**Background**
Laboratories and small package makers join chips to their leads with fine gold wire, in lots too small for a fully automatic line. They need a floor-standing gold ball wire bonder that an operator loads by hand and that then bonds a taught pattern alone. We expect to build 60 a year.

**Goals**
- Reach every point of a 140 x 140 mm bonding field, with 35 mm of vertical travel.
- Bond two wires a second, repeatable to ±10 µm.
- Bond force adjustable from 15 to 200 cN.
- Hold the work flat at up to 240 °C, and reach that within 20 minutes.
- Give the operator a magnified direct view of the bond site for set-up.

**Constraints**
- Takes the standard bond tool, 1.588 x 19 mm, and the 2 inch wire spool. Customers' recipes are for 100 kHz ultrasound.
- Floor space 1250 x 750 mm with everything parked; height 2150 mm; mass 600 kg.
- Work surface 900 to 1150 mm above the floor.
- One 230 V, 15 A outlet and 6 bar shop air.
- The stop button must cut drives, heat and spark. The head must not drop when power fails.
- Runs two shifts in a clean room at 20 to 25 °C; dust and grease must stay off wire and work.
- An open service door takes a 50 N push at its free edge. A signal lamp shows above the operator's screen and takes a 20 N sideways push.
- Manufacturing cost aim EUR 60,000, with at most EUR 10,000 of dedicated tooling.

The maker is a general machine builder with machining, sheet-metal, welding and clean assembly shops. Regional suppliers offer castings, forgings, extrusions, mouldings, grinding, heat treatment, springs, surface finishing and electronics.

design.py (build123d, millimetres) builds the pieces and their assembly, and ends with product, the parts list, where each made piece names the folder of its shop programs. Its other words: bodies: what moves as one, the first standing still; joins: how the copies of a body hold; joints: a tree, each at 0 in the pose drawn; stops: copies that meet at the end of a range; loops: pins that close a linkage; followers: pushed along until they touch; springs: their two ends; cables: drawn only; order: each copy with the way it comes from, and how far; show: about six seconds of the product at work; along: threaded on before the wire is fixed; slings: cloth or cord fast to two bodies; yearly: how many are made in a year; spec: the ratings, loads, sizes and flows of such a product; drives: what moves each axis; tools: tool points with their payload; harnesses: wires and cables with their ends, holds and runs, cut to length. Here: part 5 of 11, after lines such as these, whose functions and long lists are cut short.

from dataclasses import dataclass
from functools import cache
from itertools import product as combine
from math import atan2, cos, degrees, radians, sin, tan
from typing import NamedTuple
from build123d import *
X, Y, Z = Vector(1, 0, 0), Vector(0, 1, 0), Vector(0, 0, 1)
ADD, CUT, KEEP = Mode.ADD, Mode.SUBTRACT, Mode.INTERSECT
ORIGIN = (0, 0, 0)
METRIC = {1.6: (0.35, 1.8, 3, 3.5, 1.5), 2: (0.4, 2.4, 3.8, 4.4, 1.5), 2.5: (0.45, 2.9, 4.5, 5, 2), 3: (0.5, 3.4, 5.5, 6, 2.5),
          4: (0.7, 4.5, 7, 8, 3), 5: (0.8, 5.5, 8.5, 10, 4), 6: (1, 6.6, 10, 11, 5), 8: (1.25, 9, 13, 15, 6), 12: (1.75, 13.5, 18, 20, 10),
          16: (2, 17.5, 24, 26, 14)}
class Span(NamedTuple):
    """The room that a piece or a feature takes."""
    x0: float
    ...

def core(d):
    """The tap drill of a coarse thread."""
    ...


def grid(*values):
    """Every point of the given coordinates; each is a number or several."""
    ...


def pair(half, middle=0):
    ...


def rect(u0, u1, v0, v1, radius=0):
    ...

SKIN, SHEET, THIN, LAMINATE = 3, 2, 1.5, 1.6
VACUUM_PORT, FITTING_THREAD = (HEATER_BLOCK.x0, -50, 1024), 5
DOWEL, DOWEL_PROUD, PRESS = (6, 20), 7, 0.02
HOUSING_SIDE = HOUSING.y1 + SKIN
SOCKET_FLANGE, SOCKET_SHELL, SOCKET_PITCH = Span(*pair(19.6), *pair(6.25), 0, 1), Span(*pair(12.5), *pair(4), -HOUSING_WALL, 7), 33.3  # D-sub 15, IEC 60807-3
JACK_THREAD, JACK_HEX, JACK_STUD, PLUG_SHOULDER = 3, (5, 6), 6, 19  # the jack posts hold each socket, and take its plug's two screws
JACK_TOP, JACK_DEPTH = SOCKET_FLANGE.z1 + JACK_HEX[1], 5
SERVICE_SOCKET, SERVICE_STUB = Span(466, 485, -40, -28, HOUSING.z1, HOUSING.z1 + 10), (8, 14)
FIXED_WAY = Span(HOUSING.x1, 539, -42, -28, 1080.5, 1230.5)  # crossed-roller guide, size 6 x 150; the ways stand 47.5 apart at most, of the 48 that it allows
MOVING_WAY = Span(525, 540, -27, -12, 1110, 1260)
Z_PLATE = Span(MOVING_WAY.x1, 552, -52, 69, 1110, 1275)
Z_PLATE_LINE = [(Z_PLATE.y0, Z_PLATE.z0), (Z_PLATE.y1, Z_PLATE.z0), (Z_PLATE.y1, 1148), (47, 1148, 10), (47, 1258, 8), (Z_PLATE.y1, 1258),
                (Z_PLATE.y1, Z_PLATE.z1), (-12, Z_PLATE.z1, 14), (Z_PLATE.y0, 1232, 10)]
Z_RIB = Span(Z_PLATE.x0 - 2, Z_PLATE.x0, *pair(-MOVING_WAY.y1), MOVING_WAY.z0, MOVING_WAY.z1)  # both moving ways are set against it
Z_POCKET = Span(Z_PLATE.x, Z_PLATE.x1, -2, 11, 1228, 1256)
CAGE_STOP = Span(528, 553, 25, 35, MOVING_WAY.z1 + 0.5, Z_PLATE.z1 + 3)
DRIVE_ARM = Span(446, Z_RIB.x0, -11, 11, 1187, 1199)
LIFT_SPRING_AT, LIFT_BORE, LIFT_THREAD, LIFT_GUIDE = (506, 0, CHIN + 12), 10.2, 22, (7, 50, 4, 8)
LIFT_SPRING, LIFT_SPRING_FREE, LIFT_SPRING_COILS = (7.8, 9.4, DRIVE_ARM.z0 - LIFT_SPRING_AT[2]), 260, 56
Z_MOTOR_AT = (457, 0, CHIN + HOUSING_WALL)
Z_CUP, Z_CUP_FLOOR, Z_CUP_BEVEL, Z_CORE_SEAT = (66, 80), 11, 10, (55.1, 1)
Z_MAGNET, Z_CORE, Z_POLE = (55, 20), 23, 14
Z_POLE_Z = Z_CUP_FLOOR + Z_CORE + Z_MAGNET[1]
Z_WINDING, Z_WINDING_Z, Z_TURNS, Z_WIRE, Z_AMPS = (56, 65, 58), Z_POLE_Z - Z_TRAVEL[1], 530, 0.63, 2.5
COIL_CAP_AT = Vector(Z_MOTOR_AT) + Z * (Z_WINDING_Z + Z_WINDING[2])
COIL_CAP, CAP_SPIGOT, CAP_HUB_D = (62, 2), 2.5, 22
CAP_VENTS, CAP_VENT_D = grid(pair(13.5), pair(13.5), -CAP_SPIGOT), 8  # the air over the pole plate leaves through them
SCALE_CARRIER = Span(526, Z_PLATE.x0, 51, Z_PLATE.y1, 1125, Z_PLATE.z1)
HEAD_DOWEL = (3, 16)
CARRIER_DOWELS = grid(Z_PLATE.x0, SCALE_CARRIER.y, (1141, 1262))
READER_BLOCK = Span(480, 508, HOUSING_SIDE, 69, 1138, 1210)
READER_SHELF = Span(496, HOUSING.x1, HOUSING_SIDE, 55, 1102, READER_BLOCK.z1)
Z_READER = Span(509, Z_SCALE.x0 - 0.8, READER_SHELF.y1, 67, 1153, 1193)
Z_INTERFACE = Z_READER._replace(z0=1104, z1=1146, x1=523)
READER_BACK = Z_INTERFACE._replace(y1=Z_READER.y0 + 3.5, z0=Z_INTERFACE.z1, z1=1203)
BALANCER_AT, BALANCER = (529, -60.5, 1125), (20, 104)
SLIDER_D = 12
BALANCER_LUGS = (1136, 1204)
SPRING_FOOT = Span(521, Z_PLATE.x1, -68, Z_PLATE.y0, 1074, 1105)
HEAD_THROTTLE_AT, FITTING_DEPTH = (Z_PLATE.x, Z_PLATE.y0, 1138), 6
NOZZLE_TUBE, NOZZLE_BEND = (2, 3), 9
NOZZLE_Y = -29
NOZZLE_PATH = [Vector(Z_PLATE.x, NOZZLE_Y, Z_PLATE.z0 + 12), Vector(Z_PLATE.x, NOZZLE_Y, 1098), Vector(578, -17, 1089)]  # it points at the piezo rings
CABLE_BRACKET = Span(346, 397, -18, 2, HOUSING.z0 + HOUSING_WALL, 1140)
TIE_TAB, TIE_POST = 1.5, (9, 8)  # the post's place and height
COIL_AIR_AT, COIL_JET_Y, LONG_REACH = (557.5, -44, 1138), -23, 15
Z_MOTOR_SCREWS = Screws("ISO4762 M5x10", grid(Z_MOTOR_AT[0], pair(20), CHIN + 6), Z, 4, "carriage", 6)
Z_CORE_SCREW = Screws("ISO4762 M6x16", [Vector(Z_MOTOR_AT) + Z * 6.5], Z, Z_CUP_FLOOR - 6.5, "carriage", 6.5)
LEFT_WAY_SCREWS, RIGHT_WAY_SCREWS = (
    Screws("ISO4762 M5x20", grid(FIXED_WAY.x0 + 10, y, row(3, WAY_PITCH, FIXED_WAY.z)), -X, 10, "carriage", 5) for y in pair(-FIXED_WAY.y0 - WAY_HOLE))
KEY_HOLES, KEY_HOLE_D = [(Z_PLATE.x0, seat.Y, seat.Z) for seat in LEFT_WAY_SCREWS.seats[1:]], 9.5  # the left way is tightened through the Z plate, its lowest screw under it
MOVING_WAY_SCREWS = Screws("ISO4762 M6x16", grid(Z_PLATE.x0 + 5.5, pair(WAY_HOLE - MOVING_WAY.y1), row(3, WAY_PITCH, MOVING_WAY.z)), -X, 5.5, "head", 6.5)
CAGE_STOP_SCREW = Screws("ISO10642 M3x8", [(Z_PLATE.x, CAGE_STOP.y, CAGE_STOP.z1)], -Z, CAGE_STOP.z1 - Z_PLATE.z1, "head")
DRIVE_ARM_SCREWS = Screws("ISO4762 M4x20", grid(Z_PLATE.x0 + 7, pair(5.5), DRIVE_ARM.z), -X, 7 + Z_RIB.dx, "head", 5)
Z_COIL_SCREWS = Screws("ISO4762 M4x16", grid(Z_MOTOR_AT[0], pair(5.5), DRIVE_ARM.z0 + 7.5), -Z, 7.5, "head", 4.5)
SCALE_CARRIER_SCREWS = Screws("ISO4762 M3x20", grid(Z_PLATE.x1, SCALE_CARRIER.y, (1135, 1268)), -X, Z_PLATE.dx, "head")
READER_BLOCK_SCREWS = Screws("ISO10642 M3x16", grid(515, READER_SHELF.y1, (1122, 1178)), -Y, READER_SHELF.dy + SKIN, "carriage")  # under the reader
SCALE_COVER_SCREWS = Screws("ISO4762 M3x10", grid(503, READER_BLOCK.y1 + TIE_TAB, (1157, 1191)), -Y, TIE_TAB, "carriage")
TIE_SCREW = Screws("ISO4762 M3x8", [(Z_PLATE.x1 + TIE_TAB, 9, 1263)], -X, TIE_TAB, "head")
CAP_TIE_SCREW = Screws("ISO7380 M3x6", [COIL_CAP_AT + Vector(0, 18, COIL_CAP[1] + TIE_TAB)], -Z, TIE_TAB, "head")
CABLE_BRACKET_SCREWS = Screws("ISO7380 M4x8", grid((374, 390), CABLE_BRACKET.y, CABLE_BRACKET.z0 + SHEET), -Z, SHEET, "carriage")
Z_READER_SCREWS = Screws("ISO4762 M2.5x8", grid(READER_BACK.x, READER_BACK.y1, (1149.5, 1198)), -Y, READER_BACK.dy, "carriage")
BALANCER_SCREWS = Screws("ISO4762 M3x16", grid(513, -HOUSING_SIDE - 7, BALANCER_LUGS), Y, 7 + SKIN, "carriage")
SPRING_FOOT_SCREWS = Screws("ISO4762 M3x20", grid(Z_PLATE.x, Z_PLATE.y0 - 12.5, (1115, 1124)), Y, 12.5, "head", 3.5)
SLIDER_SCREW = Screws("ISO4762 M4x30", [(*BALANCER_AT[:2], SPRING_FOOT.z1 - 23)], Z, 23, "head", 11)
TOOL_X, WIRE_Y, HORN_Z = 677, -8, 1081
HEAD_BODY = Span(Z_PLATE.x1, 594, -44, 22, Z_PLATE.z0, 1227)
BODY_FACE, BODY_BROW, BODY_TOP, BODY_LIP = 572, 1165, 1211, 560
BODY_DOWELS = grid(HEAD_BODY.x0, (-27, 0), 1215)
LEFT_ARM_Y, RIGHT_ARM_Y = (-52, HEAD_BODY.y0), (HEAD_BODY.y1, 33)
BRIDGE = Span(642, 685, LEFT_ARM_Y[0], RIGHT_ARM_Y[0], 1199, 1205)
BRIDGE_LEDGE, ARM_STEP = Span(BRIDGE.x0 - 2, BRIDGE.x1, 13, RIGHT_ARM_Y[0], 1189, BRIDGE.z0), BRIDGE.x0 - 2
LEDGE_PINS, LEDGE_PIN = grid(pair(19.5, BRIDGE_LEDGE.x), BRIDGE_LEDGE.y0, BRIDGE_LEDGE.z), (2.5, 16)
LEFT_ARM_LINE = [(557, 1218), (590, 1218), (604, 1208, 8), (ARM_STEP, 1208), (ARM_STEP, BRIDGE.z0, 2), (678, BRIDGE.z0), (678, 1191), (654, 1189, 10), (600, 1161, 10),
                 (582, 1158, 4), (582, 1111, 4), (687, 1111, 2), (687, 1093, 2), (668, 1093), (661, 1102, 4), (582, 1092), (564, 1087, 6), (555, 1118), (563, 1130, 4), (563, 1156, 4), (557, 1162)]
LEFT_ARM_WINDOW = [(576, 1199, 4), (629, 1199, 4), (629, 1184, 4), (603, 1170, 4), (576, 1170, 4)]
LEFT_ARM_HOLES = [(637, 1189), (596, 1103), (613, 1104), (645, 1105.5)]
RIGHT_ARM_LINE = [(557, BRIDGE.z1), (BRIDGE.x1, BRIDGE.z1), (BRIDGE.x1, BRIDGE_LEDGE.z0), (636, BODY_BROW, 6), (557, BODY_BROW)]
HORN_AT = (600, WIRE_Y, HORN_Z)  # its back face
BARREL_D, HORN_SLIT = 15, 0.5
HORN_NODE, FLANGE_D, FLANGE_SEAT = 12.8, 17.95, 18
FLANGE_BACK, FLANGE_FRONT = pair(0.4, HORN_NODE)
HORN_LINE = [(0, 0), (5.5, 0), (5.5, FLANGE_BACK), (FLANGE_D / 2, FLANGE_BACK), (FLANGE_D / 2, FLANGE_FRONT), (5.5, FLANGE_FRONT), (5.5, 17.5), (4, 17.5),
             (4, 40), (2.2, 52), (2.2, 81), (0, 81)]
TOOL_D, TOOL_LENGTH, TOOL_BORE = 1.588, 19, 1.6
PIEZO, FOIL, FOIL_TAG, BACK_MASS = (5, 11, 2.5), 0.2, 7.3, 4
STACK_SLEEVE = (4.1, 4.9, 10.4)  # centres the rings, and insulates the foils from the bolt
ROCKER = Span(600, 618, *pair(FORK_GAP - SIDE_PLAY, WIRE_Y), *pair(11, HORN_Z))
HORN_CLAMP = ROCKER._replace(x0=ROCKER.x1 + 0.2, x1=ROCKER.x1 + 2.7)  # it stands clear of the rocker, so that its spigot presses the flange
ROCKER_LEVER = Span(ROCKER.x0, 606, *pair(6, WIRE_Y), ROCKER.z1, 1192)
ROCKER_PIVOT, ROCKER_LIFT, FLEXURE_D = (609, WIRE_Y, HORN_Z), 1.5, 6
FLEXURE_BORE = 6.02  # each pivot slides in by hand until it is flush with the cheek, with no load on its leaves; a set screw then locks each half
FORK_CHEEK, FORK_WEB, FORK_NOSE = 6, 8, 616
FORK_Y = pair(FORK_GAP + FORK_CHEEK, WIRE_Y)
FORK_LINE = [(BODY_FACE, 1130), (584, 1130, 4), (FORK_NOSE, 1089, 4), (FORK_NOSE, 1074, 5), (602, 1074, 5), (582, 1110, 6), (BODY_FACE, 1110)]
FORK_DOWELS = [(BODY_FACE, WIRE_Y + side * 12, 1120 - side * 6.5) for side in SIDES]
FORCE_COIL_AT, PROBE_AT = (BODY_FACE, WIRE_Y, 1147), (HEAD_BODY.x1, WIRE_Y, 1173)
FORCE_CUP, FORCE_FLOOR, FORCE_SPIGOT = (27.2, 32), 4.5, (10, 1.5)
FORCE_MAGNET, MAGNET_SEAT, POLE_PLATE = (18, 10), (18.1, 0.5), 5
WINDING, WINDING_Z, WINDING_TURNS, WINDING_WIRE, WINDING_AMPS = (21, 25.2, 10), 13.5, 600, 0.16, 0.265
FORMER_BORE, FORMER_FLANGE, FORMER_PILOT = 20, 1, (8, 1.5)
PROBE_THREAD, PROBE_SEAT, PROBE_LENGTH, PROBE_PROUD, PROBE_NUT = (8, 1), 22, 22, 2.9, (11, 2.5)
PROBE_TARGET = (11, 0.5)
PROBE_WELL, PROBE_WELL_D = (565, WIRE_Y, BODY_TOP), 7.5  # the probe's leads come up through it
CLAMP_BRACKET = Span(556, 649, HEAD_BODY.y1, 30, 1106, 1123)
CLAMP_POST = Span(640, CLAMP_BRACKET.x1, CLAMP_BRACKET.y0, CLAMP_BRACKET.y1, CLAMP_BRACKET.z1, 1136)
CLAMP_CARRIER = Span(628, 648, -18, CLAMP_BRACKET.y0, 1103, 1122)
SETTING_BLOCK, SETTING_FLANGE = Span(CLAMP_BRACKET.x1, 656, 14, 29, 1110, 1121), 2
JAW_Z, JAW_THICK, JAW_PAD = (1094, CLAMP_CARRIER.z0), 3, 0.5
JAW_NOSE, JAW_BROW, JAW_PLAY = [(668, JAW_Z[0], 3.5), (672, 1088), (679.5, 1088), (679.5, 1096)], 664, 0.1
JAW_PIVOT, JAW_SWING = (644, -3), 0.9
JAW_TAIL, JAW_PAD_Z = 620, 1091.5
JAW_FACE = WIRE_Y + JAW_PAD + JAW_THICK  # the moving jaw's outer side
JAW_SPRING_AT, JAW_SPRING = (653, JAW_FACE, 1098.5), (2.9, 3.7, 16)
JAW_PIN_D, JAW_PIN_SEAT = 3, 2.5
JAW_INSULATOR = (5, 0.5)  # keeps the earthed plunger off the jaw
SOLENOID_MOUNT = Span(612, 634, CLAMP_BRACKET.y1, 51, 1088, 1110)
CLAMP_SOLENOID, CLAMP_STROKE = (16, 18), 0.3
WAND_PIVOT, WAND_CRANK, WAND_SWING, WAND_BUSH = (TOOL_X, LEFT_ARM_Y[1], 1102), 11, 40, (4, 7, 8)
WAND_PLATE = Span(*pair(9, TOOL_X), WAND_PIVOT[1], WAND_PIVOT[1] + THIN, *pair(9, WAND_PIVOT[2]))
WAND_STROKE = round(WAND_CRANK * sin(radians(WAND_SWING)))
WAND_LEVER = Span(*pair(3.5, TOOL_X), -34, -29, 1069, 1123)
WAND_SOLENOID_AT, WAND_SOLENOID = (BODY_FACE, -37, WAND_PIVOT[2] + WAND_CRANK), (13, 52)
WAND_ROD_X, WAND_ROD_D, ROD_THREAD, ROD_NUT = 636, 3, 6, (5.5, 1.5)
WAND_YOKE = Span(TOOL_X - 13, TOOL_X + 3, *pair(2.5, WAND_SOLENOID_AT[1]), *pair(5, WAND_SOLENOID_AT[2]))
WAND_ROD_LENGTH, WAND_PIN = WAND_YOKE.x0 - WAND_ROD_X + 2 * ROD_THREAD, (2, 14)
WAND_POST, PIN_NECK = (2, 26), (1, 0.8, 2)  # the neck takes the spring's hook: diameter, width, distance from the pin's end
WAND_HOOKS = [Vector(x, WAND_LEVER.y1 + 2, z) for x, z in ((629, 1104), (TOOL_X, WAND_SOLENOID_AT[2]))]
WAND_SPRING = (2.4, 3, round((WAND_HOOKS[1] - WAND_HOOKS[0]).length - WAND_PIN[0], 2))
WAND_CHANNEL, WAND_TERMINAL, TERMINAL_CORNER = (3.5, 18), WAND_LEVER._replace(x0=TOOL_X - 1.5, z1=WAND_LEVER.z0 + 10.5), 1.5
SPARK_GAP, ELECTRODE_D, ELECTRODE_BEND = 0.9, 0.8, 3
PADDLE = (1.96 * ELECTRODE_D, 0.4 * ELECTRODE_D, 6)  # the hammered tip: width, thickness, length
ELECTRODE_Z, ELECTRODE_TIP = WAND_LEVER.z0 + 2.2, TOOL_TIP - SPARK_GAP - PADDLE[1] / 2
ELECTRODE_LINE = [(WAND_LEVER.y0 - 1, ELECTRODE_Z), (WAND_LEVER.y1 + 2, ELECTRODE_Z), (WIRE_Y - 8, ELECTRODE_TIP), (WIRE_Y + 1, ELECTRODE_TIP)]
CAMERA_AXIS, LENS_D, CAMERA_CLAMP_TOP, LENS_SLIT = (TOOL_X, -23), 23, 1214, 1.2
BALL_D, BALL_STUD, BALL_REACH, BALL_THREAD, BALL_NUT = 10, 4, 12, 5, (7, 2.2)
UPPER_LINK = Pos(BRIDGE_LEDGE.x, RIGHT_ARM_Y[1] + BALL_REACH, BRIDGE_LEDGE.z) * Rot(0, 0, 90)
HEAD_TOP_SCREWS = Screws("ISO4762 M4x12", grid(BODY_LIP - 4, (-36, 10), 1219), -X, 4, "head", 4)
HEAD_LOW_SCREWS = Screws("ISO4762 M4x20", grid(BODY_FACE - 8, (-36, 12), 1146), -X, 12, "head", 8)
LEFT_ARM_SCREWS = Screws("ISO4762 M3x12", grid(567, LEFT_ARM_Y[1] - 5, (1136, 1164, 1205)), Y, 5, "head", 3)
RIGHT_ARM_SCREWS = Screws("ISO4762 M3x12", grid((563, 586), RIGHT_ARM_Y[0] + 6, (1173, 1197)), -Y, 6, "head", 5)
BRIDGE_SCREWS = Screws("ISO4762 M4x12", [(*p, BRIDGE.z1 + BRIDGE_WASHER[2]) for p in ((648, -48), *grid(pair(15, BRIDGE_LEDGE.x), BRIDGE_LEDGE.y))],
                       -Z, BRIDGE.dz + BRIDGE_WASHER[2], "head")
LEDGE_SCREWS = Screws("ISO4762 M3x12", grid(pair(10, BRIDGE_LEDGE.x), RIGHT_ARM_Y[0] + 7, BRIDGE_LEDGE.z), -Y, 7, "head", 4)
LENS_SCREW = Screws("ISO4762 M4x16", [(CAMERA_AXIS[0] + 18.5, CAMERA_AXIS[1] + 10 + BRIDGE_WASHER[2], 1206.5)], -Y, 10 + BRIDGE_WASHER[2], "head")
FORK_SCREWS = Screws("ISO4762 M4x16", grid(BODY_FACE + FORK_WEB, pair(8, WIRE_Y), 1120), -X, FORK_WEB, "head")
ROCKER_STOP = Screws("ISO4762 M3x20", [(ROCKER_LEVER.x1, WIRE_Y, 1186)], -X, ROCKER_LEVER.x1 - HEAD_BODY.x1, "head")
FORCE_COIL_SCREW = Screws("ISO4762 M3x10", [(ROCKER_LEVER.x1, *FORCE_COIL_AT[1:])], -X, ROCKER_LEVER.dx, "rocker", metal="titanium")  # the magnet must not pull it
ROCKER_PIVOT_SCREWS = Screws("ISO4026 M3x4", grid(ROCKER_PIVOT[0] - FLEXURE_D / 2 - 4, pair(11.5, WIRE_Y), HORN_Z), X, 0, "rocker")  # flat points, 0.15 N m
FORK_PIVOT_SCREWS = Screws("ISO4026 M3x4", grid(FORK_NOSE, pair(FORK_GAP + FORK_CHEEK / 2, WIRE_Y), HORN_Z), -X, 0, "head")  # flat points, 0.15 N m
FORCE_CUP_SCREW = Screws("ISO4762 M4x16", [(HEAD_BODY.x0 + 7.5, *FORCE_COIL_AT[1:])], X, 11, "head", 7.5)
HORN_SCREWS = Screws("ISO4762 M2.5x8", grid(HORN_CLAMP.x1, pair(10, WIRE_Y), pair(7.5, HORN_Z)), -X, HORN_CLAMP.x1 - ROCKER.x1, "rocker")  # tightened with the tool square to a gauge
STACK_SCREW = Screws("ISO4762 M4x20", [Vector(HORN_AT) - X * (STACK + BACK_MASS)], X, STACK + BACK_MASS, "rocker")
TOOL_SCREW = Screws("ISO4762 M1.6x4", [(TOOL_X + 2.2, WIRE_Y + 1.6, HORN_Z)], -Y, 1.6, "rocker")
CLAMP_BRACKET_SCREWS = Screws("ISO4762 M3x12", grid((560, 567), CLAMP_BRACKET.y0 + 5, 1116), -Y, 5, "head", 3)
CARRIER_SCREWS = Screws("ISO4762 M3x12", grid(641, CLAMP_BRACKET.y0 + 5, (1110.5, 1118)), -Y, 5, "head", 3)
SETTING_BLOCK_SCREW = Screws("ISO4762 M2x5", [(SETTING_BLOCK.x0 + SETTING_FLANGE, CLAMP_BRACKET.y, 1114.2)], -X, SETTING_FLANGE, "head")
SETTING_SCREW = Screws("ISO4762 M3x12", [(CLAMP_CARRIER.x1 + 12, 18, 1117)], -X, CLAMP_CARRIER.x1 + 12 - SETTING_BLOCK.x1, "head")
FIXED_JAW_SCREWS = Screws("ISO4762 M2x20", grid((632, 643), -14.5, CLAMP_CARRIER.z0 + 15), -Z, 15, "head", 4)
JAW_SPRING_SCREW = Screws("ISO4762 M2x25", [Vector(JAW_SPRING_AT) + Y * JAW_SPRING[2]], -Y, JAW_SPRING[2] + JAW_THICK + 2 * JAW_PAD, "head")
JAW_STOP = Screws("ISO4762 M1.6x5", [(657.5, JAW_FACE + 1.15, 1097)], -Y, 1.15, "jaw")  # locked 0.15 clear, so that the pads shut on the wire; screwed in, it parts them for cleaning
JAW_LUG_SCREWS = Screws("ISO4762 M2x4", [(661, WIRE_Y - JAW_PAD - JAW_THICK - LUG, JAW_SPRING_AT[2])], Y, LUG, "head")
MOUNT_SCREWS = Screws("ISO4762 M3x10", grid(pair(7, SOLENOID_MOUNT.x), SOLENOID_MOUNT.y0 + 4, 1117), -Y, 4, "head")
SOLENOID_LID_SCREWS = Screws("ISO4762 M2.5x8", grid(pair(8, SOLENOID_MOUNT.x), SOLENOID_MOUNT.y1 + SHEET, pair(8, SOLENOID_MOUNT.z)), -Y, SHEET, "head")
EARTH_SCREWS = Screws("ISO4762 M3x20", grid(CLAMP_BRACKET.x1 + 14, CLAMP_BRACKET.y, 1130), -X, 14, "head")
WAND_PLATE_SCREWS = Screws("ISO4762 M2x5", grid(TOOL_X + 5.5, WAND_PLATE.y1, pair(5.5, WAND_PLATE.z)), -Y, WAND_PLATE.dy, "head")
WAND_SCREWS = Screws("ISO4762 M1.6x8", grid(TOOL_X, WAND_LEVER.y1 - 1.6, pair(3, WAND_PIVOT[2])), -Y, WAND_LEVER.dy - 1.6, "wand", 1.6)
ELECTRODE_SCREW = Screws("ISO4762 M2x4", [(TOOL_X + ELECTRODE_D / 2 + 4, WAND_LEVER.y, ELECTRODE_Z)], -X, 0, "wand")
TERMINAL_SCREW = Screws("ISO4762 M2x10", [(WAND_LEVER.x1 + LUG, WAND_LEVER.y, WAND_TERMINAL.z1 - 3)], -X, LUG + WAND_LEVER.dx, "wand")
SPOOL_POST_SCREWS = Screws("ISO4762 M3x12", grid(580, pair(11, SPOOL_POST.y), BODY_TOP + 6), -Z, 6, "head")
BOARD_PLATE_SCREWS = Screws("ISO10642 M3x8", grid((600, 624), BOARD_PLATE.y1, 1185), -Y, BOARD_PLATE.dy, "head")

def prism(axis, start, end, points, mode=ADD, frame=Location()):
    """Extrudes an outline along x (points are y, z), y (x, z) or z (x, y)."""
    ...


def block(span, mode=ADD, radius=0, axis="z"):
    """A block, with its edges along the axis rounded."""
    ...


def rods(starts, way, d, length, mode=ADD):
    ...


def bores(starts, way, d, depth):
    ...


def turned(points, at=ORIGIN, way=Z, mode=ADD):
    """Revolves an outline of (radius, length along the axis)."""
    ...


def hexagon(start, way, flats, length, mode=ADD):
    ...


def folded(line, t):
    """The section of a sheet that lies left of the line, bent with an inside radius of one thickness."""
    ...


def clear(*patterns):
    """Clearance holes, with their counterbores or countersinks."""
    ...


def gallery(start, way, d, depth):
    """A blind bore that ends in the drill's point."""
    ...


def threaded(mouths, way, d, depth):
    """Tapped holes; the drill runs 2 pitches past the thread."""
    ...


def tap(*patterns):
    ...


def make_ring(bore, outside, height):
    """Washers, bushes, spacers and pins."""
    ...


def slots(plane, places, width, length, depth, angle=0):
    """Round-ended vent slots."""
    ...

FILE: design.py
def make_cable_bracket():
    """The bundle is tied onto its tongue."""
    b, tongue = CABLE_BRACKET, 15
    with BuildPart() as part:
        prism("y", b.y0, b.y1, folded([(b.x1, b.z0 + SHEET), (b.x0 + tongue, b.z0 + SHEET), (b.x0 + tongue, b.z1), (b.x0, b.z1)], SHEET))
        clear(CABLE_BRACKET_SCREWS)
    return part.part


def make_tie_mount():
    x, height = TIE_POST
    with BuildPart() as part:
        prism("z", 0, TIE_TAB, [(-4.5, -4, 3.5), (x + 1, -4), (x + 1, 4), (-4.5, 4, 3.5)])
        block(Span(*pair(1, x), -4, 4, 0, height))
        block(Span(*pair(1, x), -2, 2, height - 4, height - 2), CUT)
        bores([ORIGIN], Z, 3.4, TIE_TAB)
    return part.part


def make_head_socket():
    with BuildPart() as part:
        block(SOCKET_FLANGE, radius=1)
        block(SOCKET_SHELL, radius=2.5)
        bores(grid(pair(SOCKET_PITCH / 2), 0, 0), Z, 3.1, SOCKET_FLANGE.dz)
    return part.part


def make_jack_post():
    with BuildPart() as part:
        hexagon(ORIGIN, Z, *JACK_HEX)
        rods([ORIGIN], -Z, JACK_THREAD, JACK_STUD)
        bores([(0, 0, JACK_HEX[1])], -Z, JACK_THREAD, JACK_DEPTH)
    return part.part


def make_head_plug():
    """The Z motor's current runs over the bridge between the two plugs, which is pulled before the head is changed."""
    with BuildPart() as part:
        half = [(13.5, 3), (13.5, JACK_TOP), (20, JACK_TOP), (20, 3), (23, 3), (23, 18, 2), (19, 22), (19, 40, 3)]
        prism("y", -8, 8, half + [(-x, *rest) for x, *rest in half[::-1]])
        seats = grid(pair(SOCKET_PITCH / 2), 0, PLUG_SHOULDER)
        bores(seats, -Z, METRIC[JACK_THREAD][1], PLUG_SHOULDER)
        bores(seats, Z, METRIC[JACK_THREAD][3], 40)
        block(SOCKET_SHELL._replace(y0=SOCKET_SHELL.y0 + PRESS, y1=SOCKET_SHELL.y1 - PRESS), CUT, 2.5)
    return part.part


def make_service_socket():
    s = SERVICE_SOCKET
    with BuildPart() as part:
        block(s, radius=1.5)
        block(Span(s.x0 + 2, s.x1 - 2, s.y0 + 2, s.y1 - 2, s.z0 + 4, s.z1), CUT)
        rods([(s.x, s.y, s.z0)], -Z, *SERVICE_STUB)
    return part.part


def rollers():
    """The square track of the crossed rollers between two ways; preloaded, it has no play."""
    x, y, r = (FIXED_WAY.x + MOVING_WAY.x) / 2, (FIXED_WAY.y1 + MOVING_WAY.y0) / 2, 4
    return [(x - r, y), (x, y - r), (x + r, y), (x, y + r)]


def make_fixed_way():
    with BuildPart() as part:
        block(FIXED_WAY)
        prism("z", FIXED_WAY.z0, FIXED_WAY.z1, rollers(), CUT)
        clear(LEFT_WAY_SCREWS)
    return part.part


def make_moving_way():
    with BuildPart() as part:
        block(MOVING_WAY)
        prism("z", MOVING_WAY.z0, MOVING_WAY.z1, rollers())
        tap(MOVING_WAY_SCREWS)
    return part.part


def make_z_motor_case():
    """The magnet's return path. It is centred on the coil with shims before its screws are tightened."""
    (bore, outside), (seat, seat_depth), s = Z_CUP, Z_CORE_SEAT, Z_CORE_SCREW
    floor, rim = Z_CUP_FLOOR + seat_depth, Z_POLE_Z + Z_POLE
    with BuildPart() as part:
        turned([(0, 0), (outside / 2 - Z_CUP_BEVEL, 0), (outside / 2, Z_CUP_BEVEL), (outside / 2, rim - 1), (outside / 2 - 1, rim), (bore / 2 + 1, rim), (bore / 2, rim - 1),
                (bore / 2, floor), (seat / 2, floor), (seat / 2, Z_CUP_FLOOR), (0, Z_CUP_FLOOR)])
        bores([ORIGIN], Z, METRIC[s.d][1], floor)
        bores([ORIGIN], Z, METRIC[s.d][3], s.sunk)
        threaded([mouth - Vector(Z_MOTOR_AT) for mouth in Z_MOTOR_SCREWS.mouths], Z, Z_MOTOR_SCREWS.d, Z_CUP_FLOOR)
    return part.part


def make_z_motor_core():
    """Lifts the magnet, so that the coil has room below the gap."""
    r, lead_in = Z_MAGNET[0] / 2, 0.5
    with BuildPart() as part:
        turned([(0, 0), (r - lead_in, 0), (r, lead_in), (r, Z_CORE), (0, Z_CORE)])
        threaded([ORIGIN], Z, Z_CORE_SCREW.d, Z_CORE_SCREW.thread_depth)
    return part.part


def make_z_pole_plate():
    r, lead_in = Z_MAGNET[0] / 2, 1
    with BuildPart() as part:
        turned([(0, 0), (r, 0), (r, Z_POLE - lead_in), (r - lead_in, Z_POLE), (0, Z_POLE)])
    return part.part


def make_z_motor_coil():
    """Baked into a tube that carries itself: a metal former would brake the head by its eddy currents."""
    return make_ring(*Z_WINDING)


def make_z_coil_cap():
    (d, flange), pilot, lead_in = COIL_CAP, Z_WINDING[0] / 2 - 0.05, 0.5
    top = DRIVE_ARM.z0 - COIL_CAP_AT.Z
    with BuildPart() as part:
        turned([(0, -CAP_SPIGOT), (pilot - lead_in, -CAP_SPIGOT), (pilot, lead_in - CAP_SPIGOT), (pilot, 0), (d / 2, 0), (d / 2, flange),
                (CAP_HUB_D / 2, flange, 2), (CAP_HUB_D / 2, top), (0, top)])
        bores(CAP_VENTS, Z, CAP_VENT_D, CAP_SPIGOT + flange)
        for s in (Z_COIL_SCREWS, CAP_TIE_SCREW):
            bores([mouth - COIL_CAP_AT for mouth in s.mouths], -Z, s.d, top + CAP_SPIGOT)
    return part.part


def make_drive_arm():
    with BuildPart() as part:
        block(DRIVE_ARM)
        bores([(*LIFT_SPRING_AT[:2], DRIVE_ARM.z0)], Z, LIFT_GUIDE[2], DRIVE_ARM.dz)
        clear(Z_COIL_SCREWS)
        tap(DRIVE_ARM_SCREWS)
    return part.part


def make_lift_spring():
    return make_ring(*LIFT_SPRING)


def make_lift_spring_guide():
    """Keeps the spring straight where it stands out of its bore."""
    d, length, stud, stud_length = LIFT_GUIDE
    with BuildPart() as part:
        turned([(0, -length), (d / 2 - 1, -length), (d / 2, 2 - length), (d / 2, 0), (stud / 2, 0), (stud / 2, stud_length), (0, stud_length)])
        hexagon((0, 0, -length), Z, 3, 3, CUT)
    return part.part


def make_z_plate():
    with BuildPart() as part:
        prism("x", Z_PLATE.x0, Z_PLATE.x1, Z_PLATE_LINE)
        block(Z_RIB)
        block(Z_POCKET, CUT, 3.5, "x")
        bores(KEY_HOLES, X, KEY_HOLE_D, Z_PLATE.dx)
        bores(CARRIER_DOWELS, X, HEAD_DOWEL[0] - PRESS, Z_PLATE.dx)
        bores(BODY_DOWELS, -X, HEAD_DOWEL[0] - PRESS, Z_PLATE.x1 - Z_RIB.x0)
        bores([HEAD_THROTTLE_AT], Y, FITTING_THREAD, FITTING_DEPTH)
        gallery(HEAD_THROTTLE_AT, Y, core(FITTING_THREAD), NOZZLE_Y - Z_PLATE.y0 + 2)
        bores([(Z_PLATE.x, NOZZLE_Y, Z_PLATE.z0)], Z, NOZZLE_TUBE[1] + 0.1, HEAD_THROTTLE_AT[2] - Z_PLATE.z0)  # cooling air for the transducer
        clear(MOVING_WAY_SCREWS, DRIVE_ARM_SCREWS, SCALE_CARRIER_SCREWS)
        tap(HEAD_TOP_SCREWS, HEAD_LOW_SCREWS, SPRING_FOOT_SCREWS, TIE_SCREW, CAGE_STOP_SCREW)
    return part.part


def make_cooling_nozzle():
    bore, outside = NOZZLE_TUBE
    with BuildPart() as part:
        with BuildLine():
            FilletPolyline(*NOZZLE_PATH, radius=NOZZLE_BEND)
        with BuildSketch(Plane(NOZZLE_PATH[0], z_dir=Z)):
            Circle(outside / 2)
            Circle(bore / 2, mode=CUT)
        sweep()
    return part.part


def make_cage_stop():
    """Hooks over the Z plate, and keeps the roller cage from creeping out of the ways."""
    s, p = CAGE_STOP, Z_PLATE
    relief = [(p.x0, p.z1 - 4), (p.x0 - 2, p.z1 - 4, 1.6), (p.x0 - 2, p.z1, 1.6)]  # for the plate's edge
    with BuildPart() as part:
        prism("y", s.y0, s.y1, [(s.x0, s.z0), (p.x0, s.z0), *relief, (s.x1, p.z1), (s.x1, s.z1), (s.x0, s.z1)])
        clear(CAGE_STOP_SCREW)
    return part.part


def make_scale_carrier():
    with BuildPart() as part:
        block(SCALE_CARRIER)
        bores(CARRIER_DOWELS, -X, HEAD_DOWEL[0] + PRESS, SCALE_CARRIER.dx)
        tap(SCALE_CARRIER_SCREWS)
    return part.part


def make_reader_block():
    b, s = READER_BLOCK, READER_SHELF
    with BuildPart() as part:
        block(b)
        prism("y", s.y0, s.y1, [(b.x0, b.z0), (s.x0, b.z0, 5), (s.x0, s.z0), (s.x1, s.z0), (s.x1, s.z1), (b.x0, s.z1)])
        clear(READER_BLOCK_SCREWS)
        tap(Z_READER_SCREWS, SCALE_COVER_SCREWS)
    return part.part


def make_z_reader():
    """The read head, with the window of its set-up lamp, and its interface below."""
    with BuildPart() as part:
        for span in (Z_READER, READER_BACK, Z_INTERFACE):
            block(span, radius=1.5)
        slots(Plane.XZ.offset(-Z_READER.y1), [(Z_READER.x, Z_READER.z)], 3.5, 11, 1, 90)
        clear(Z_READER_SCREWS)
    return part.part


def make_reader_plug():
    i = Z_INTERFACE
    with BuildPart() as part:
        prism("y", i.y0, i.y1, [(i.x0 - 3, i.z0), (i.x0 - 3, i.z0 - 18, 2), (i.x - 5, i.z0 - 22), (i.x - 4, i.z0 - 28),
                                (i.x + 4, i.z0 - 28), (i.x + 5, i.z0 - 22), (i.x1 + 3, i.z0 - 18, 2), (i.x1 + 3, i.z0)])
        rods(grid(pair(i.dx / 2 + 1, i.x), i.y, i.z0 - 17), -Z, 3, 9)
    return part.part


def make_balancer_stator():
    (x, y, z), (d, length) = BALANCER_AT, BALANCER
    with BuildPart() as part:
        rods([BALANCER_AT], Z, d, length)
        for lug in BALANCER_LUGS:
            block(Span(x - 20, x - 2, -HOUSING_SIDE - 7, -HOUSING_SIDE, *pair(9, lug)))
        bores([BALANCER_AT], Z, SLIDER_D + 0.1, length - 3)
        clear(BALANCER_SCREWS)
    return part.part

def make_balancer_slider():
    with BuildPart() as part:
        rods([(*BALANCER_AT[:2], SPRING_FOOT.z1)], Z, SLIDER_D, 98)
        tap(SLIDER_SCREW)
    return part.part


def make_spring_foot():
    f = SPRING_FOOT
    with BuildPart() as part:
        prism("y", f.y0, f.y1, [(f.x0, f.z0, 2), (f.x1 - 8, f.z0, 3), (f.x1, f.z0 + 14), (f.x1, 1129), (Z_PLATE.x0, 1129), (Z_PLATE.x0, f.z1, 2.5), (f.x0, f.z1)])
        clear(SPRING_FOOT_SCREWS, SLIDER_SCREW)
    return part.part


# ---------------------------------------------------------------- Bond head: frame, rocker, transducer

def make_head_body():
    b = HEAD_BODY
    with BuildPart() as part:
        prism("y", b.y0, b.y1, [(b.x0, b.z0), (BODY_FACE, b.z0), (BODY_FACE, BODY_BROW), (b.x1, BODY_BROW), (b.x1, BODY_TOP), (BODY_LIP, BODY_TOP), (BODY_LIP, b.z1), (b.x0, b.z1)])
        threaded([WAND_SOLENOID_AT], -X, 3, 7)
        bores([FORCE_COIL_AT], -X, FORCE_SPIGOT[0], FORCE_SPIGOT[1] + 0.2)
        bores([COIL_AIR_AT], Y, FITTING_THREAD, FITTING_DEPTH)
        bores([COIL_AIR_AT], Y, core(FITTING_THREAD), 24)
        bores([(COIL_AIR_AT[0], COIL_JET_Y, COIL_AIR_AT[2])], X, 2, BODY_FACE - COIL_AIR_AT[0])  # cooling air for the force coil
        bores([PROBE_AT], -X, PROBE_THREAD[0], PROBE_SEAT)
        bores([(b.x0, *PROBE_AT[1:])], X, METRIC[PROBE_THREAD[0]][1], b.dx - PROBE_SEAT)
        bores([PROBE_WELL], -Z, PROBE_WELL_D, BODY_TOP - PROBE_AT[2])
        bores(BODY_DOWELS, X, HEAD_DOWEL[0] + PRESS, BODY_LIP - b.x0)
        bores(FORK_DOWELS, -X, HEAD_DOWEL[0] - PRESS, BODY_FACE - b.x0)
        clear(HEAD_TOP_SCREWS, HEAD_LOW_SCREWS, FORCE_CUP_SCREW)
        tap(LEFT_ARM_SCREWS, RIGHT_ARM_SCREWS, FORK_SCREWS, ROCKER_STOP, CLAMP_BRACKET_SCREWS, SPOOL_POST_SCREWS)
    return part.part


def make_left_arm():
    outer, inner = LEFT_ARM_Y
    with BuildPart() as part:
        prism("y", outer, inner, LEFT_ARM_LINE)
        prism("y", outer, inner, LEFT_ARM_WINDOW, CUT)
        bores([(x, outer, z) for x, z in LEFT_ARM_HOLES], Y, 5, inner - outer)
        bores([WAND_PIVOT], -Y, WAND_BUSH[1] - PRESS, inner - outer)
        bores([WAND_HOOKS[0]], -Y, WAND_POST[0] - 0.05, WAND_HOOKS[0].Y - outer)
        clear(LEFT_ARM_SCREWS)
        tap(BRIDGE_SCREWS, WAND_PLATE_SCREWS)
    return part.part


def make_right_arm():
    inner, outer = RIGHT_ARM_Y
    with BuildPart() as part:
        prism("y", inner, outer, RIGHT_ARM_LINE)
        bores([UPPER_LINK.position], -Y, BALL_STUD, UPPER_LINK.position.Y - inner)
        bores(LEDGE_PINS, Y, LEDGE_PIN[0] + PRESS, outer - BRIDGE_LEDGE.y0)
        clear(RIGHT_ARM_SCREWS, LEDGE_SCREWS)
        tap(BOARD_PLATE_SCREWS)
    return part.part


def make_bridge_ledge():
    with BuildPart() as part:
        block(BRIDGE_LEDGE)
        bores(LEDGE_PINS, Y, LEDGE_PIN[0] - PRESS, BRIDGE_LEDGE.dy)
        bores(BRIDGE_SCREWS.mouths, -Z, BRIDGE_SCREWS.d, BRIDGE_LEDGE.dz)
        bores(LEDGE_SCREWS.mouths, -Y, LEDGE_SCREWS.d, BRIDGE_LEDGE.dy)
    return part.part


def make_camera_bridge():
    """Ties the two arms together; its slit collar grips the lens tube."""
    b, (x, y) = BRIDGE, CAMERA_AXIS
    with BuildPart() as part:
        prism("z", b.z0, b.z1, [(b.x0, b.y0), (x + 1, b.y0, 2), (x + 1, y - 16, 2.5), (b.x1, y - 16), (x + 10, y + 16), (b.x1, y + 18.5, 2.5), (b.x1, b.y1), (b.x0, b.y1),
                                (b.x0, BRIDGE_LEDGE.y0 - 2), (660, BRIDGE_LEDGE.y0 - 2, 4), (660, -40, 4), (b.x0, -40)])
        prism("z", b.z0, CAMERA_CLAMP_TOP, [(x - 16, y - 16, 5), (x + 10, y - 16), (x + 13, y - 10, 2.5), (x + 24, y - 10, 2),
                                            (x + 24, y + 10, 2), (x + 13, y + 10, 2.5), (x + 10, y + 16), (x - 16, y + 16, 5)])
        bores([(x, y, b.z0)], Z, LENS_D, CAMERA_CLAMP_TOP - b.z0)
        block(Span(x, x + 24, *pair(LENS_SLIT / 2, y), b.z0, CAMERA_CLAMP_TOP), CUT)
        clear(BRIDGE_SCREWS, LENS_SCREW)
        bores(LENS_SCREW.mouths, -Y, LENS_SCREW.d, LENS_SCREW.grip)
    return part.part


def make_pivot_fork():
    left, right = FORK_Y
    with BuildPart() as part:
        prism("y", left, right, FORK_LINE)
        block(Span(BODY_FACE + FORK_WEB, ROCKER.x1 + 10, left + FORK_CHEEK, right - FORK_CHEEK, ROCKER.z0, BODY_BROW), CUT)
        bores([(ROCKER_PIVOT[0], left, HORN_Z)], Y, FLEXURE_BORE, right - left)
        bores(FORK_PIVOT_SCREWS.seats, -X, FORK_PIVOT_SCREWS.d, FORK_NOSE - ROCKER_PIVOT[0])
        bores(FORK_DOWELS, X, HEAD_DOWEL[0] + PRESS, FORK_WEB)
        clear(FORK_SCREWS)
    return part.part


def make_rocker():
    r, lever = ROCKER, ROCKER_LEVER
    with BuildPart() as part:
        block(r, radius=3, axis="x")
        prism("x", lever.x0, lever.x1, [(r.y0 + 3, r.z), (r.y1 - 3, r.z), (r.y1 - 3, r.z1), (lever.y1, r.z1, 4), (lever.y1, lever.z1), (lever.y0, lever.z1), (lever.y0, r.z1, 4), (r.y0 + 3, r.z1)])
        bores([(r.x0, WIRE_Y, HORN_Z)], X, BARREL_D, r.dx)
        bores([Vector(ROCKER_PIVOT) - Y * r.dy / 2], Y, FLEXURE_BORE, r.dy)
        bores([(r.x0, seat.Y, seat.Z) for seat in ROCKER_PIVOT_SCREWS.seats], X, ROCKER_PIVOT_SCREWS.d, ROCKER_PIVOT[0] - r.x0)
        bores(ROCKER_STOP.seats, -X, 4, lever.dx)
        clear(FORCE_COIL_SCREW)
        bores([Vector(HORN_AT) + X * FLANGE_BACK], X, FLANGE_SEAT, r.dx)
        bores([(lever.x0, *FORCE_COIL_AT[1:])], X, FORMER_PILOT[0], FORMER_PILOT[1] + 0.2)
        tap(HORN_SCREWS)
    return part.part


def make_horn_clamp():
    """Its spigot presses the rim of the horn's flange all round onto the rocker's shoulder."""
    c, face = HORN_CLAMP, Vector(HORN_AT) + X * FLANGE_FRONT
    with BuildPart() as part:
        block(c, radius=3, axis="x")
        rods([face], X, FLANGE_SEAT - 0.1, c.x0 - face.X)
        bores([face], X, BARREL_D, c.x1 - face.X)
        clear(HORN_SCREWS)
    return part.part


def make_flexure_core():
    """The turning half of a crossed-spring pivot; the fixed half is a sleeve round its stem."""
    with BuildPart() as part:
        turned([(0, -FORK_CHEEK), (FLEXURE_D / 2 - 0.2, -FORK_CHEEK), (FLEXURE_D / 2, 0.4 - FORK_CHEEK), (FLEXURE_D / 2, -0.05), (1.97, -0.05), (1.97, FORK_CHEEK), (0, FORK_CHEEK)])
    return part.part


def make_force_cup():
    """The magnet's return path; z runs from the head body toward the rocker."""
    (bore, outside), (spigot, spigot_length), (seat, seat_depth) = FORCE_CUP, FORCE_SPIGOT, MAGNET_SEAT
    thread, pilot, floor, rim = FORCE_CUP_SCREW.d / 2, spigot / 2 - 0.02, FORCE_FLOOR + seat_depth, FORCE_FLOOR + FORCE_MAGNET[1] + POLE_PLATE
    with BuildPart() as part:
        turned([(thread, -spigot_length), (pilot - 0.3, -spigot_length), (pilot, 0.3 - spigot_length), (pilot, 0), (outside / 2, 0), (outside / 2, rim - 0.5), (outside / 2 - 0.5, rim),
                (bore / 2, rim), (bore / 2, floor), (seat / 2, floor), (seat / 2, FORCE_FLOOR), (thread, FORCE_FLOOR)])
    return part.part


def make_pole_plate():
    return make_ring(0, FORCE_MAGNET[0], POLE_PLATE)


def make_probe_target():
    return make_ring(0, *PROBE_TARGET)


def make_coil_former():
    """Its pilot centres it on the lever. Eddy currents in its closed wall damp the rocker."""
    thread, bore, root, rim = FORCE_COIL_SCREW.d / 2, FORMER_BORE / 2, WINDING[0] / 2 - 0.02, WINDING[1] / 2
    pilot, mouth, top, end = FORMER_PILOT[0] / 2 - 0.02, WINDING_Z - FORMER_FLANGE, WINDING_Z + WINDING[2], ROCKER_LEVER.x0 - BODY_FACE
    with BuildPart() as part:
        turned([(bore, mouth), (rim, mouth), (rim, WINDING_Z), (root, WINDING_Z), (root, top), (rim, top), (rim, end),
                (pilot, end), (pilot, end + FORMER_PILOT[1]), (thread, end + FORMER_PILOT[1]), (thread, top), (bore, top)])
    return part.part


def make_force_coil():
    """It is wound on its former, whose flanges set its width."""
    return make_ring(*WINDING)


def make_stack_sleeve():
    return make_ring(*STACK_SLEEVE)


def make_horn():
    """Two wavelengths long at 100 kHz with its stack; the next modes lie at 72 and 115 kHz. It is held only by the rim of a thin flange on a node."""
    with BuildPart() as part:
        turned(HORN_LINE, HORN_AT, X)
        bores([(TOOL_X, WIRE_Y, HORN_Z - 3)], Z, TOOL_BORE, 6)
        block(Span(TOOL_X, TOOL_X + 5, *pair(HORN_SLIT / 2, WIRE_Y), *pair(3, HORN_Z)), CUT)
        block(Span(TOOL_X + 0.4, TOOL_X + 5, TOOL_SCREW.seats[0].Y, WIRE_Y + 3, *pair(3, HORN_Z)), CUT)
        clear(TOOL_SCREW)
        tap(TOOL_SCREW, STACK_SCREW)
    return part.part


def make_back_mass():
    with BuildPart() as part:
        turned(rect(METRIC[4][1] / 2, PIEZO[1] / 2, 0, BACK_MASS))
    return part.part


def make_stack_electrode():
    """A foil between two piezo rings, with a solder tag."""
    with BuildPart() as part:
        rods([ORIGIN], Z, PIEZO[1], FOIL)
        block(Span(-1.2, 1.2, 0, FOIL_TAG, 0, FOIL), radius=0.8)
        bores([ORIGIN], Z, PIEZO[0], FOIL)
    return part.part


def make_capillary():
    """Its tip is a cone of 30 degrees."""
    r, face = TOOL_D / 2, 0.08
    with BuildPart() as part:
        turned([(0.02, 0), (face, 0), (r, (r - face) / tan(radians(15))), (r, TOOL_LENGTH), (0.38, TOOL_LENGTH), (0.38, 4)])
    return part.part


# ---------------------------------------------------------------- Bond head: wire clamp and spark wand

def make_clamp_bracket():
    b, p = CLAMP_BRACKET, CLAMP_POST
    with BuildPart() as part:
        prism("y", b.y0, b.y1, [(b.x0, b.z0), (b.x1, b.z0, 1), (b.x1, p.z1, 2), (p.x0, p.z1, 2), (p.x0, b.z1, 2.5), (b.x0, b.z1)])
        bores([CARRIER_SCREWS.mouths[0] - X * 5], Y, 2, b.dy)
        clear(CLAMP_BRACKET_SCREWS, CARRIER_SCREWS)
        tap(MOUNT_SCREWS, EARTH_SCREWS, SETTING_BLOCK_SCREW)
    return part.part


def make_setting_block():
    """Its screw sets the jaws over the capillary before the carrier is tightened."""
    b, flange, cheek = SETTING_BLOCK, SETTING_BLOCK.x0 + SETTING_FLANGE, CLAMP_BRACKET.y0
    with BuildPart() as part:
        prism("z", b.z0, b.z1, [(b.x0, b.y0), (b.x1, b.y0), (b.x1, cheek), (flange, cheek, 1.6), (flange, b.y1), (b.x0, b.y1)])
        bores(SETTING_SCREW.mouths, -X, SETTING_SCREW.d, b.dx)
        clear(SETTING_BLOCK_SCREW)
    return part.part


def make_clamp_carrier():
    """Insulates the jaws, through which the spark returns and wire contact is sensed."""
    with BuildPart() as part:
        block(CLAMP_CARRIER, radius=1)
        bores([(*JAW_PIVOT, CLAMP_CARRIER.z0)], Z, JAW_PIN_SEAT, CLAMP_CARRIER.dz)
        clear(FIXED_JAW_SCREWS)
        tap(CARRIER_SCREWS)
    return part.part


def make_fixed_jaw():
    c, face = CLAMP_CARRIER, WIRE_Y - JAW_PAD
    with BuildPart() as part:
        prism("y", face - JAW_THICK, face, [(c.x0, JAW_Z[0]), *JAW_NOSE, (JAW_BROW, JAW_Z[1]), (c.x0, JAW_Z[1])])
        block(Span(c.x0, c.x1, c.y0, face - JAW_THICK, *JAW_Z))
        bores(JAW_LUG_SCREWS.mouths, Y, JAW_LUG_SCREWS.d, face - c.y0)
        tap(FIXED_JAW_SCREWS, JAW_SPRING_SCREW)
    return part.part


def make_moving_jaw():
    (x, y), low, high = JAW_PIVOT, JAW_Z[0], JAW_Z[1] - JAW_PLAY
    with BuildPart() as part:
        prism("y", JAW_FACE - JAW_THICK, JAW_FACE, [(JAW_TAIL, low), *JAW_NOSE, (JAW_BROW, high), (JAW_TAIL, high)])
        block(Span(*pair(4, x), JAW_FACE, y + 3.5, low, high))
        bores([(x, y, low)], Z, JAW_PIN_D, high - low)
        bores([JAW_SPRING_AT], -Y, 2.6, JAW_THICK)
        bores(JAW_STOP.mouths, -Y, JAW_STOP.d, JAW_THICK)
    return part.part


def make_jaw_pin():
    """Its seat is knurled, for the plastic carrier."""
    journal, r, seat = JAW_Z[1] - JAW_Z[0] + 0.05, JAW_PIN_D / 2 - PRESS, JAW_PIN_SEAT / 2 + PRESS
    with BuildPart() as part:
        turned([(0, -journal - 1.2), (2.5, -journal - 1.2), (2.5, -journal), (r, -journal), (r, 0), (seat, 0), (seat, 9.5), (1, 10), (0, 10)])
    return part.part


def make_solenoid_mount():
    m, top, rib = SOLENOID_MOUNT, CLAMP_BRACKET.z1, 2
    flange = m.y0 + MOUNT_SCREWS.grip
    with BuildPart() as part:
        prism("y", m.y0, m.y1, [(m.x0, m.z0), (m.x1, m.z0), (m.x1, m.z1), (m.x + rib, m.z1, 2.2), (m.x + rib, top), (m.x - rib, top), (m.x - rib, m.z1, 2.2), (m.x0, m.z1)])
        prism("x", m.x0, m.x1, [(m.y1, m.z1), (m.y1, top), (flange, top)], CUT)
        block(m._replace(y1=flange, z1=top))
        bores([(m.x, m.y1, m.z)], -Y, *CLAMP_SOLENOID)
        bores([(m.x, m.y0, m.z)], Y, 5, m.dy)
        clear(MOUNT_SCREWS)
        tap(SOLENOID_LID_SCREWS)
    return part.part


def make_solenoid_lid():
    m = SOLENOID_MOUNT
    with BuildPart() as part:
        block(m._replace(y0=m.y1, y1=m.y1 + SHEET), radius=2, axis="y")
        bores([(m.x, m.y1, m.z)], Y, 11.5, SHEET)
        clear(SOLENOID_LID_SCREWS)
    return part.part


def make_clamp_solenoid():
    """z runs from its back toward the jaw; the stroke is set by the nut behind."""
    d, length = CLAMP_SOLENOID
    with BuildPart() as part:
        turned([(0, -4), (5.5, -4), (5.5, 0), (d / 2, 0), (d / 2, length), (1.3, length), (1.3, 12 + CLAMP_STROKE), (3.05, 12 + CLAMP_STROKE), (3.05, 2), (0, 2)])
        hexagon((0, 0, -4), -Z, 7, 6)
    return part.part


def make_clamp_plunger():
    reach = SOLENOID_MOUNT.y1 - JAW_FACE - JAW_INSULATOR[1]
    with BuildPart() as part:
        turned([(0, 2), (3, 2), (3, 12), (1.25, 12), (1.25, reach, 1), (0, reach)])
    return part.part


def make_wand_thrust_plate():
    """The hub's shoulder runs on it."""
    with BuildPart() as part:
        block(WAND_PLATE, radius=1.5, axis="y")
        bores([WAND_PIVOT], Y, WAND_BUSH[0] + 0.5, WAND_PLATE.dy)
        clear(WAND_PLATE_SCREWS)
    return part.part


def make_wand_hub():
    """y runs from the arm's inner face to the lever; a clip in the groove retains it."""
    arm, length = LEFT_ARM_Y[1] - LEFT_ARM_Y[0], WAND_LEVER.y0 - LEFT_ARM_Y[1]
    r, groove, shoulder = WAND_BUSH[0] / 2 - 0.02, 1.6, WAND_PLATE.dy + 0.05
    with BuildPart() as part:
        turned([(0, -arm - 2), (r, -arm - 2), (r, -arm - 0.7), (groove, -arm - 0.7), (groove, -arm - 0.05), (r, -arm - 0.05), (r, shoulder), (5, shoulder), (5, length), (0, length)],
               WAND_PIVOT, Y)
        tap(WAND_SCREWS)
    return part.part


def make_wand_lever():
    """Insulates the terminal, which sits in the notch at its foot."""
    w, t = WAND_LEVER, WAND_TERMINAL
    with BuildPart() as part:
        prism("y", w.y0, w.y1, [(w.x0, w.z0), (t.x0, w.z0), (t.x0, t.z1, TERMINAL_CORNER), (w.x1, t.z1), (w.x1, w.z1, 1.5), (w.x0, w.z1, 1.5)])
        slots(Plane.XZ.offset(-w.y1), [WAND_PIVOT[::2]], *WAND_CHANNEL, WAND_SCREWS.sunk, 90)
        bores([(TOOL_X, w.y0, WAND_SOLENOID_AT[2])], Y, WAND_PIN[0] - 0.05, w.dy)
        bores(WAND_SCREWS.seats, -Y, METRIC[WAND_SCREWS.d][1], WAND_SCREWS.grip)
        clear(TERMINAL_SCREW)
    return part.part


def make_wand_terminal():
    """Takes the spark lead's lug under the upper screw, and the electrode under the lower."""
    t = WAND_TERMINAL
    with BuildPart() as part:
        prism("y", t.y0, t.y1, [(t.x0, t.z0), (t.x1, t.z0), (t.x1, t.z1), (t.x0, t.z1, TERMINAL_CORNER + 0.2)])
        bores([(TOOL_X, t.y0, ELECTRODE_Z)], Y, ELECTRODE_D + 0.1, t.dy)
        bores([(TOOL_X, t.y, ELECTRODE_Z)], X, ELECTRODE_SCREW.d, t.dx)
        bores([(t.x0, t.y, ELECTRODE_Z)], X, core(ELECTRODE_SCREW.d), t.dx)
        clear(TERMINAL_SCREW)
    return part.part


def make_wand_electrode():
    (width, thickness, length), points = PADDLE, [Vector(TOOL_X, y, z) for y, z in ELECTRODE_LINE]
    tip = points[-1]
    with BuildPart() as part:
        with BuildLine():
            FilletPolyline(*points[:-1], tip - Y * length, radius=ELECTRODE_BEND)
        with BuildSketch(Plane(points[0], z_dir=Y)):
            Circle(ELECTRODE_D / 2)
        sweep()
        block(Span(*pair(width / 2, tip.X), tip.Y - length - thickness, tip.Y, *pair(thickness / 2, tip.Z)))
    return part.part


def make_wand_solenoid():
    d, length = WAND_SOLENOID
    with BuildPart() as part:
        turned([(0, -5), (1.5, -5), (1.5, 0), (d / 2, 0), (d / 2, length), (2.55, length), (2.55, length - 3), (3.05, length - 3), (3.05, 5), (0, 5)])
    return part.part


def make_wand_plunger():
    end, collar = WAND_ROD_X - BODY_FACE, WAND_SOLENOID[1] - 3
    with BuildPart() as part:
        turned([(0, 5 + WAND_STROKE), (3, 5 + WAND_STROKE), (3, collar), (2.5, collar), (2.5, end), (1.5, end), (1.5, end - 7), (0, end - 7)])
    return part.part


def make_wand_rod():
    """Screwed into the plunger and the yoke, and locked at both by a nut."""
    return make_ring(0, WAND_ROD_D, WAND_ROD_LENGTH)


def make_wand_yoke():
    """The lever's pin runs in its slot."""
    y = WAND_YOKE
    with BuildPart() as part:
        block(y, radius=2, axis="y")
        slots(Plane.XZ.offset(-y.y1), [(TOOL_X, y.z - 1.2)], WAND_PIN[0] + 0.05, 5, y.dy, 90)
        threaded([(y.x0, y.y, y.z)], X, WAND_ROD_D, ROD_THREAD + 1)
    return part.part


def make_wand_spring():
    return make_ring(*WAND_SPRING)


def make_necked_pin(d, length):
    """The middle of its neck is the origin."""
    neck, width, head = PIN_NECK
    with BuildPart() as part:
        rods([(0, 0, -head)], Z, d, length)
        turned(rect(neck / 2, d / 2, *pair(width / 2)), mode=CUT)
    return part.part
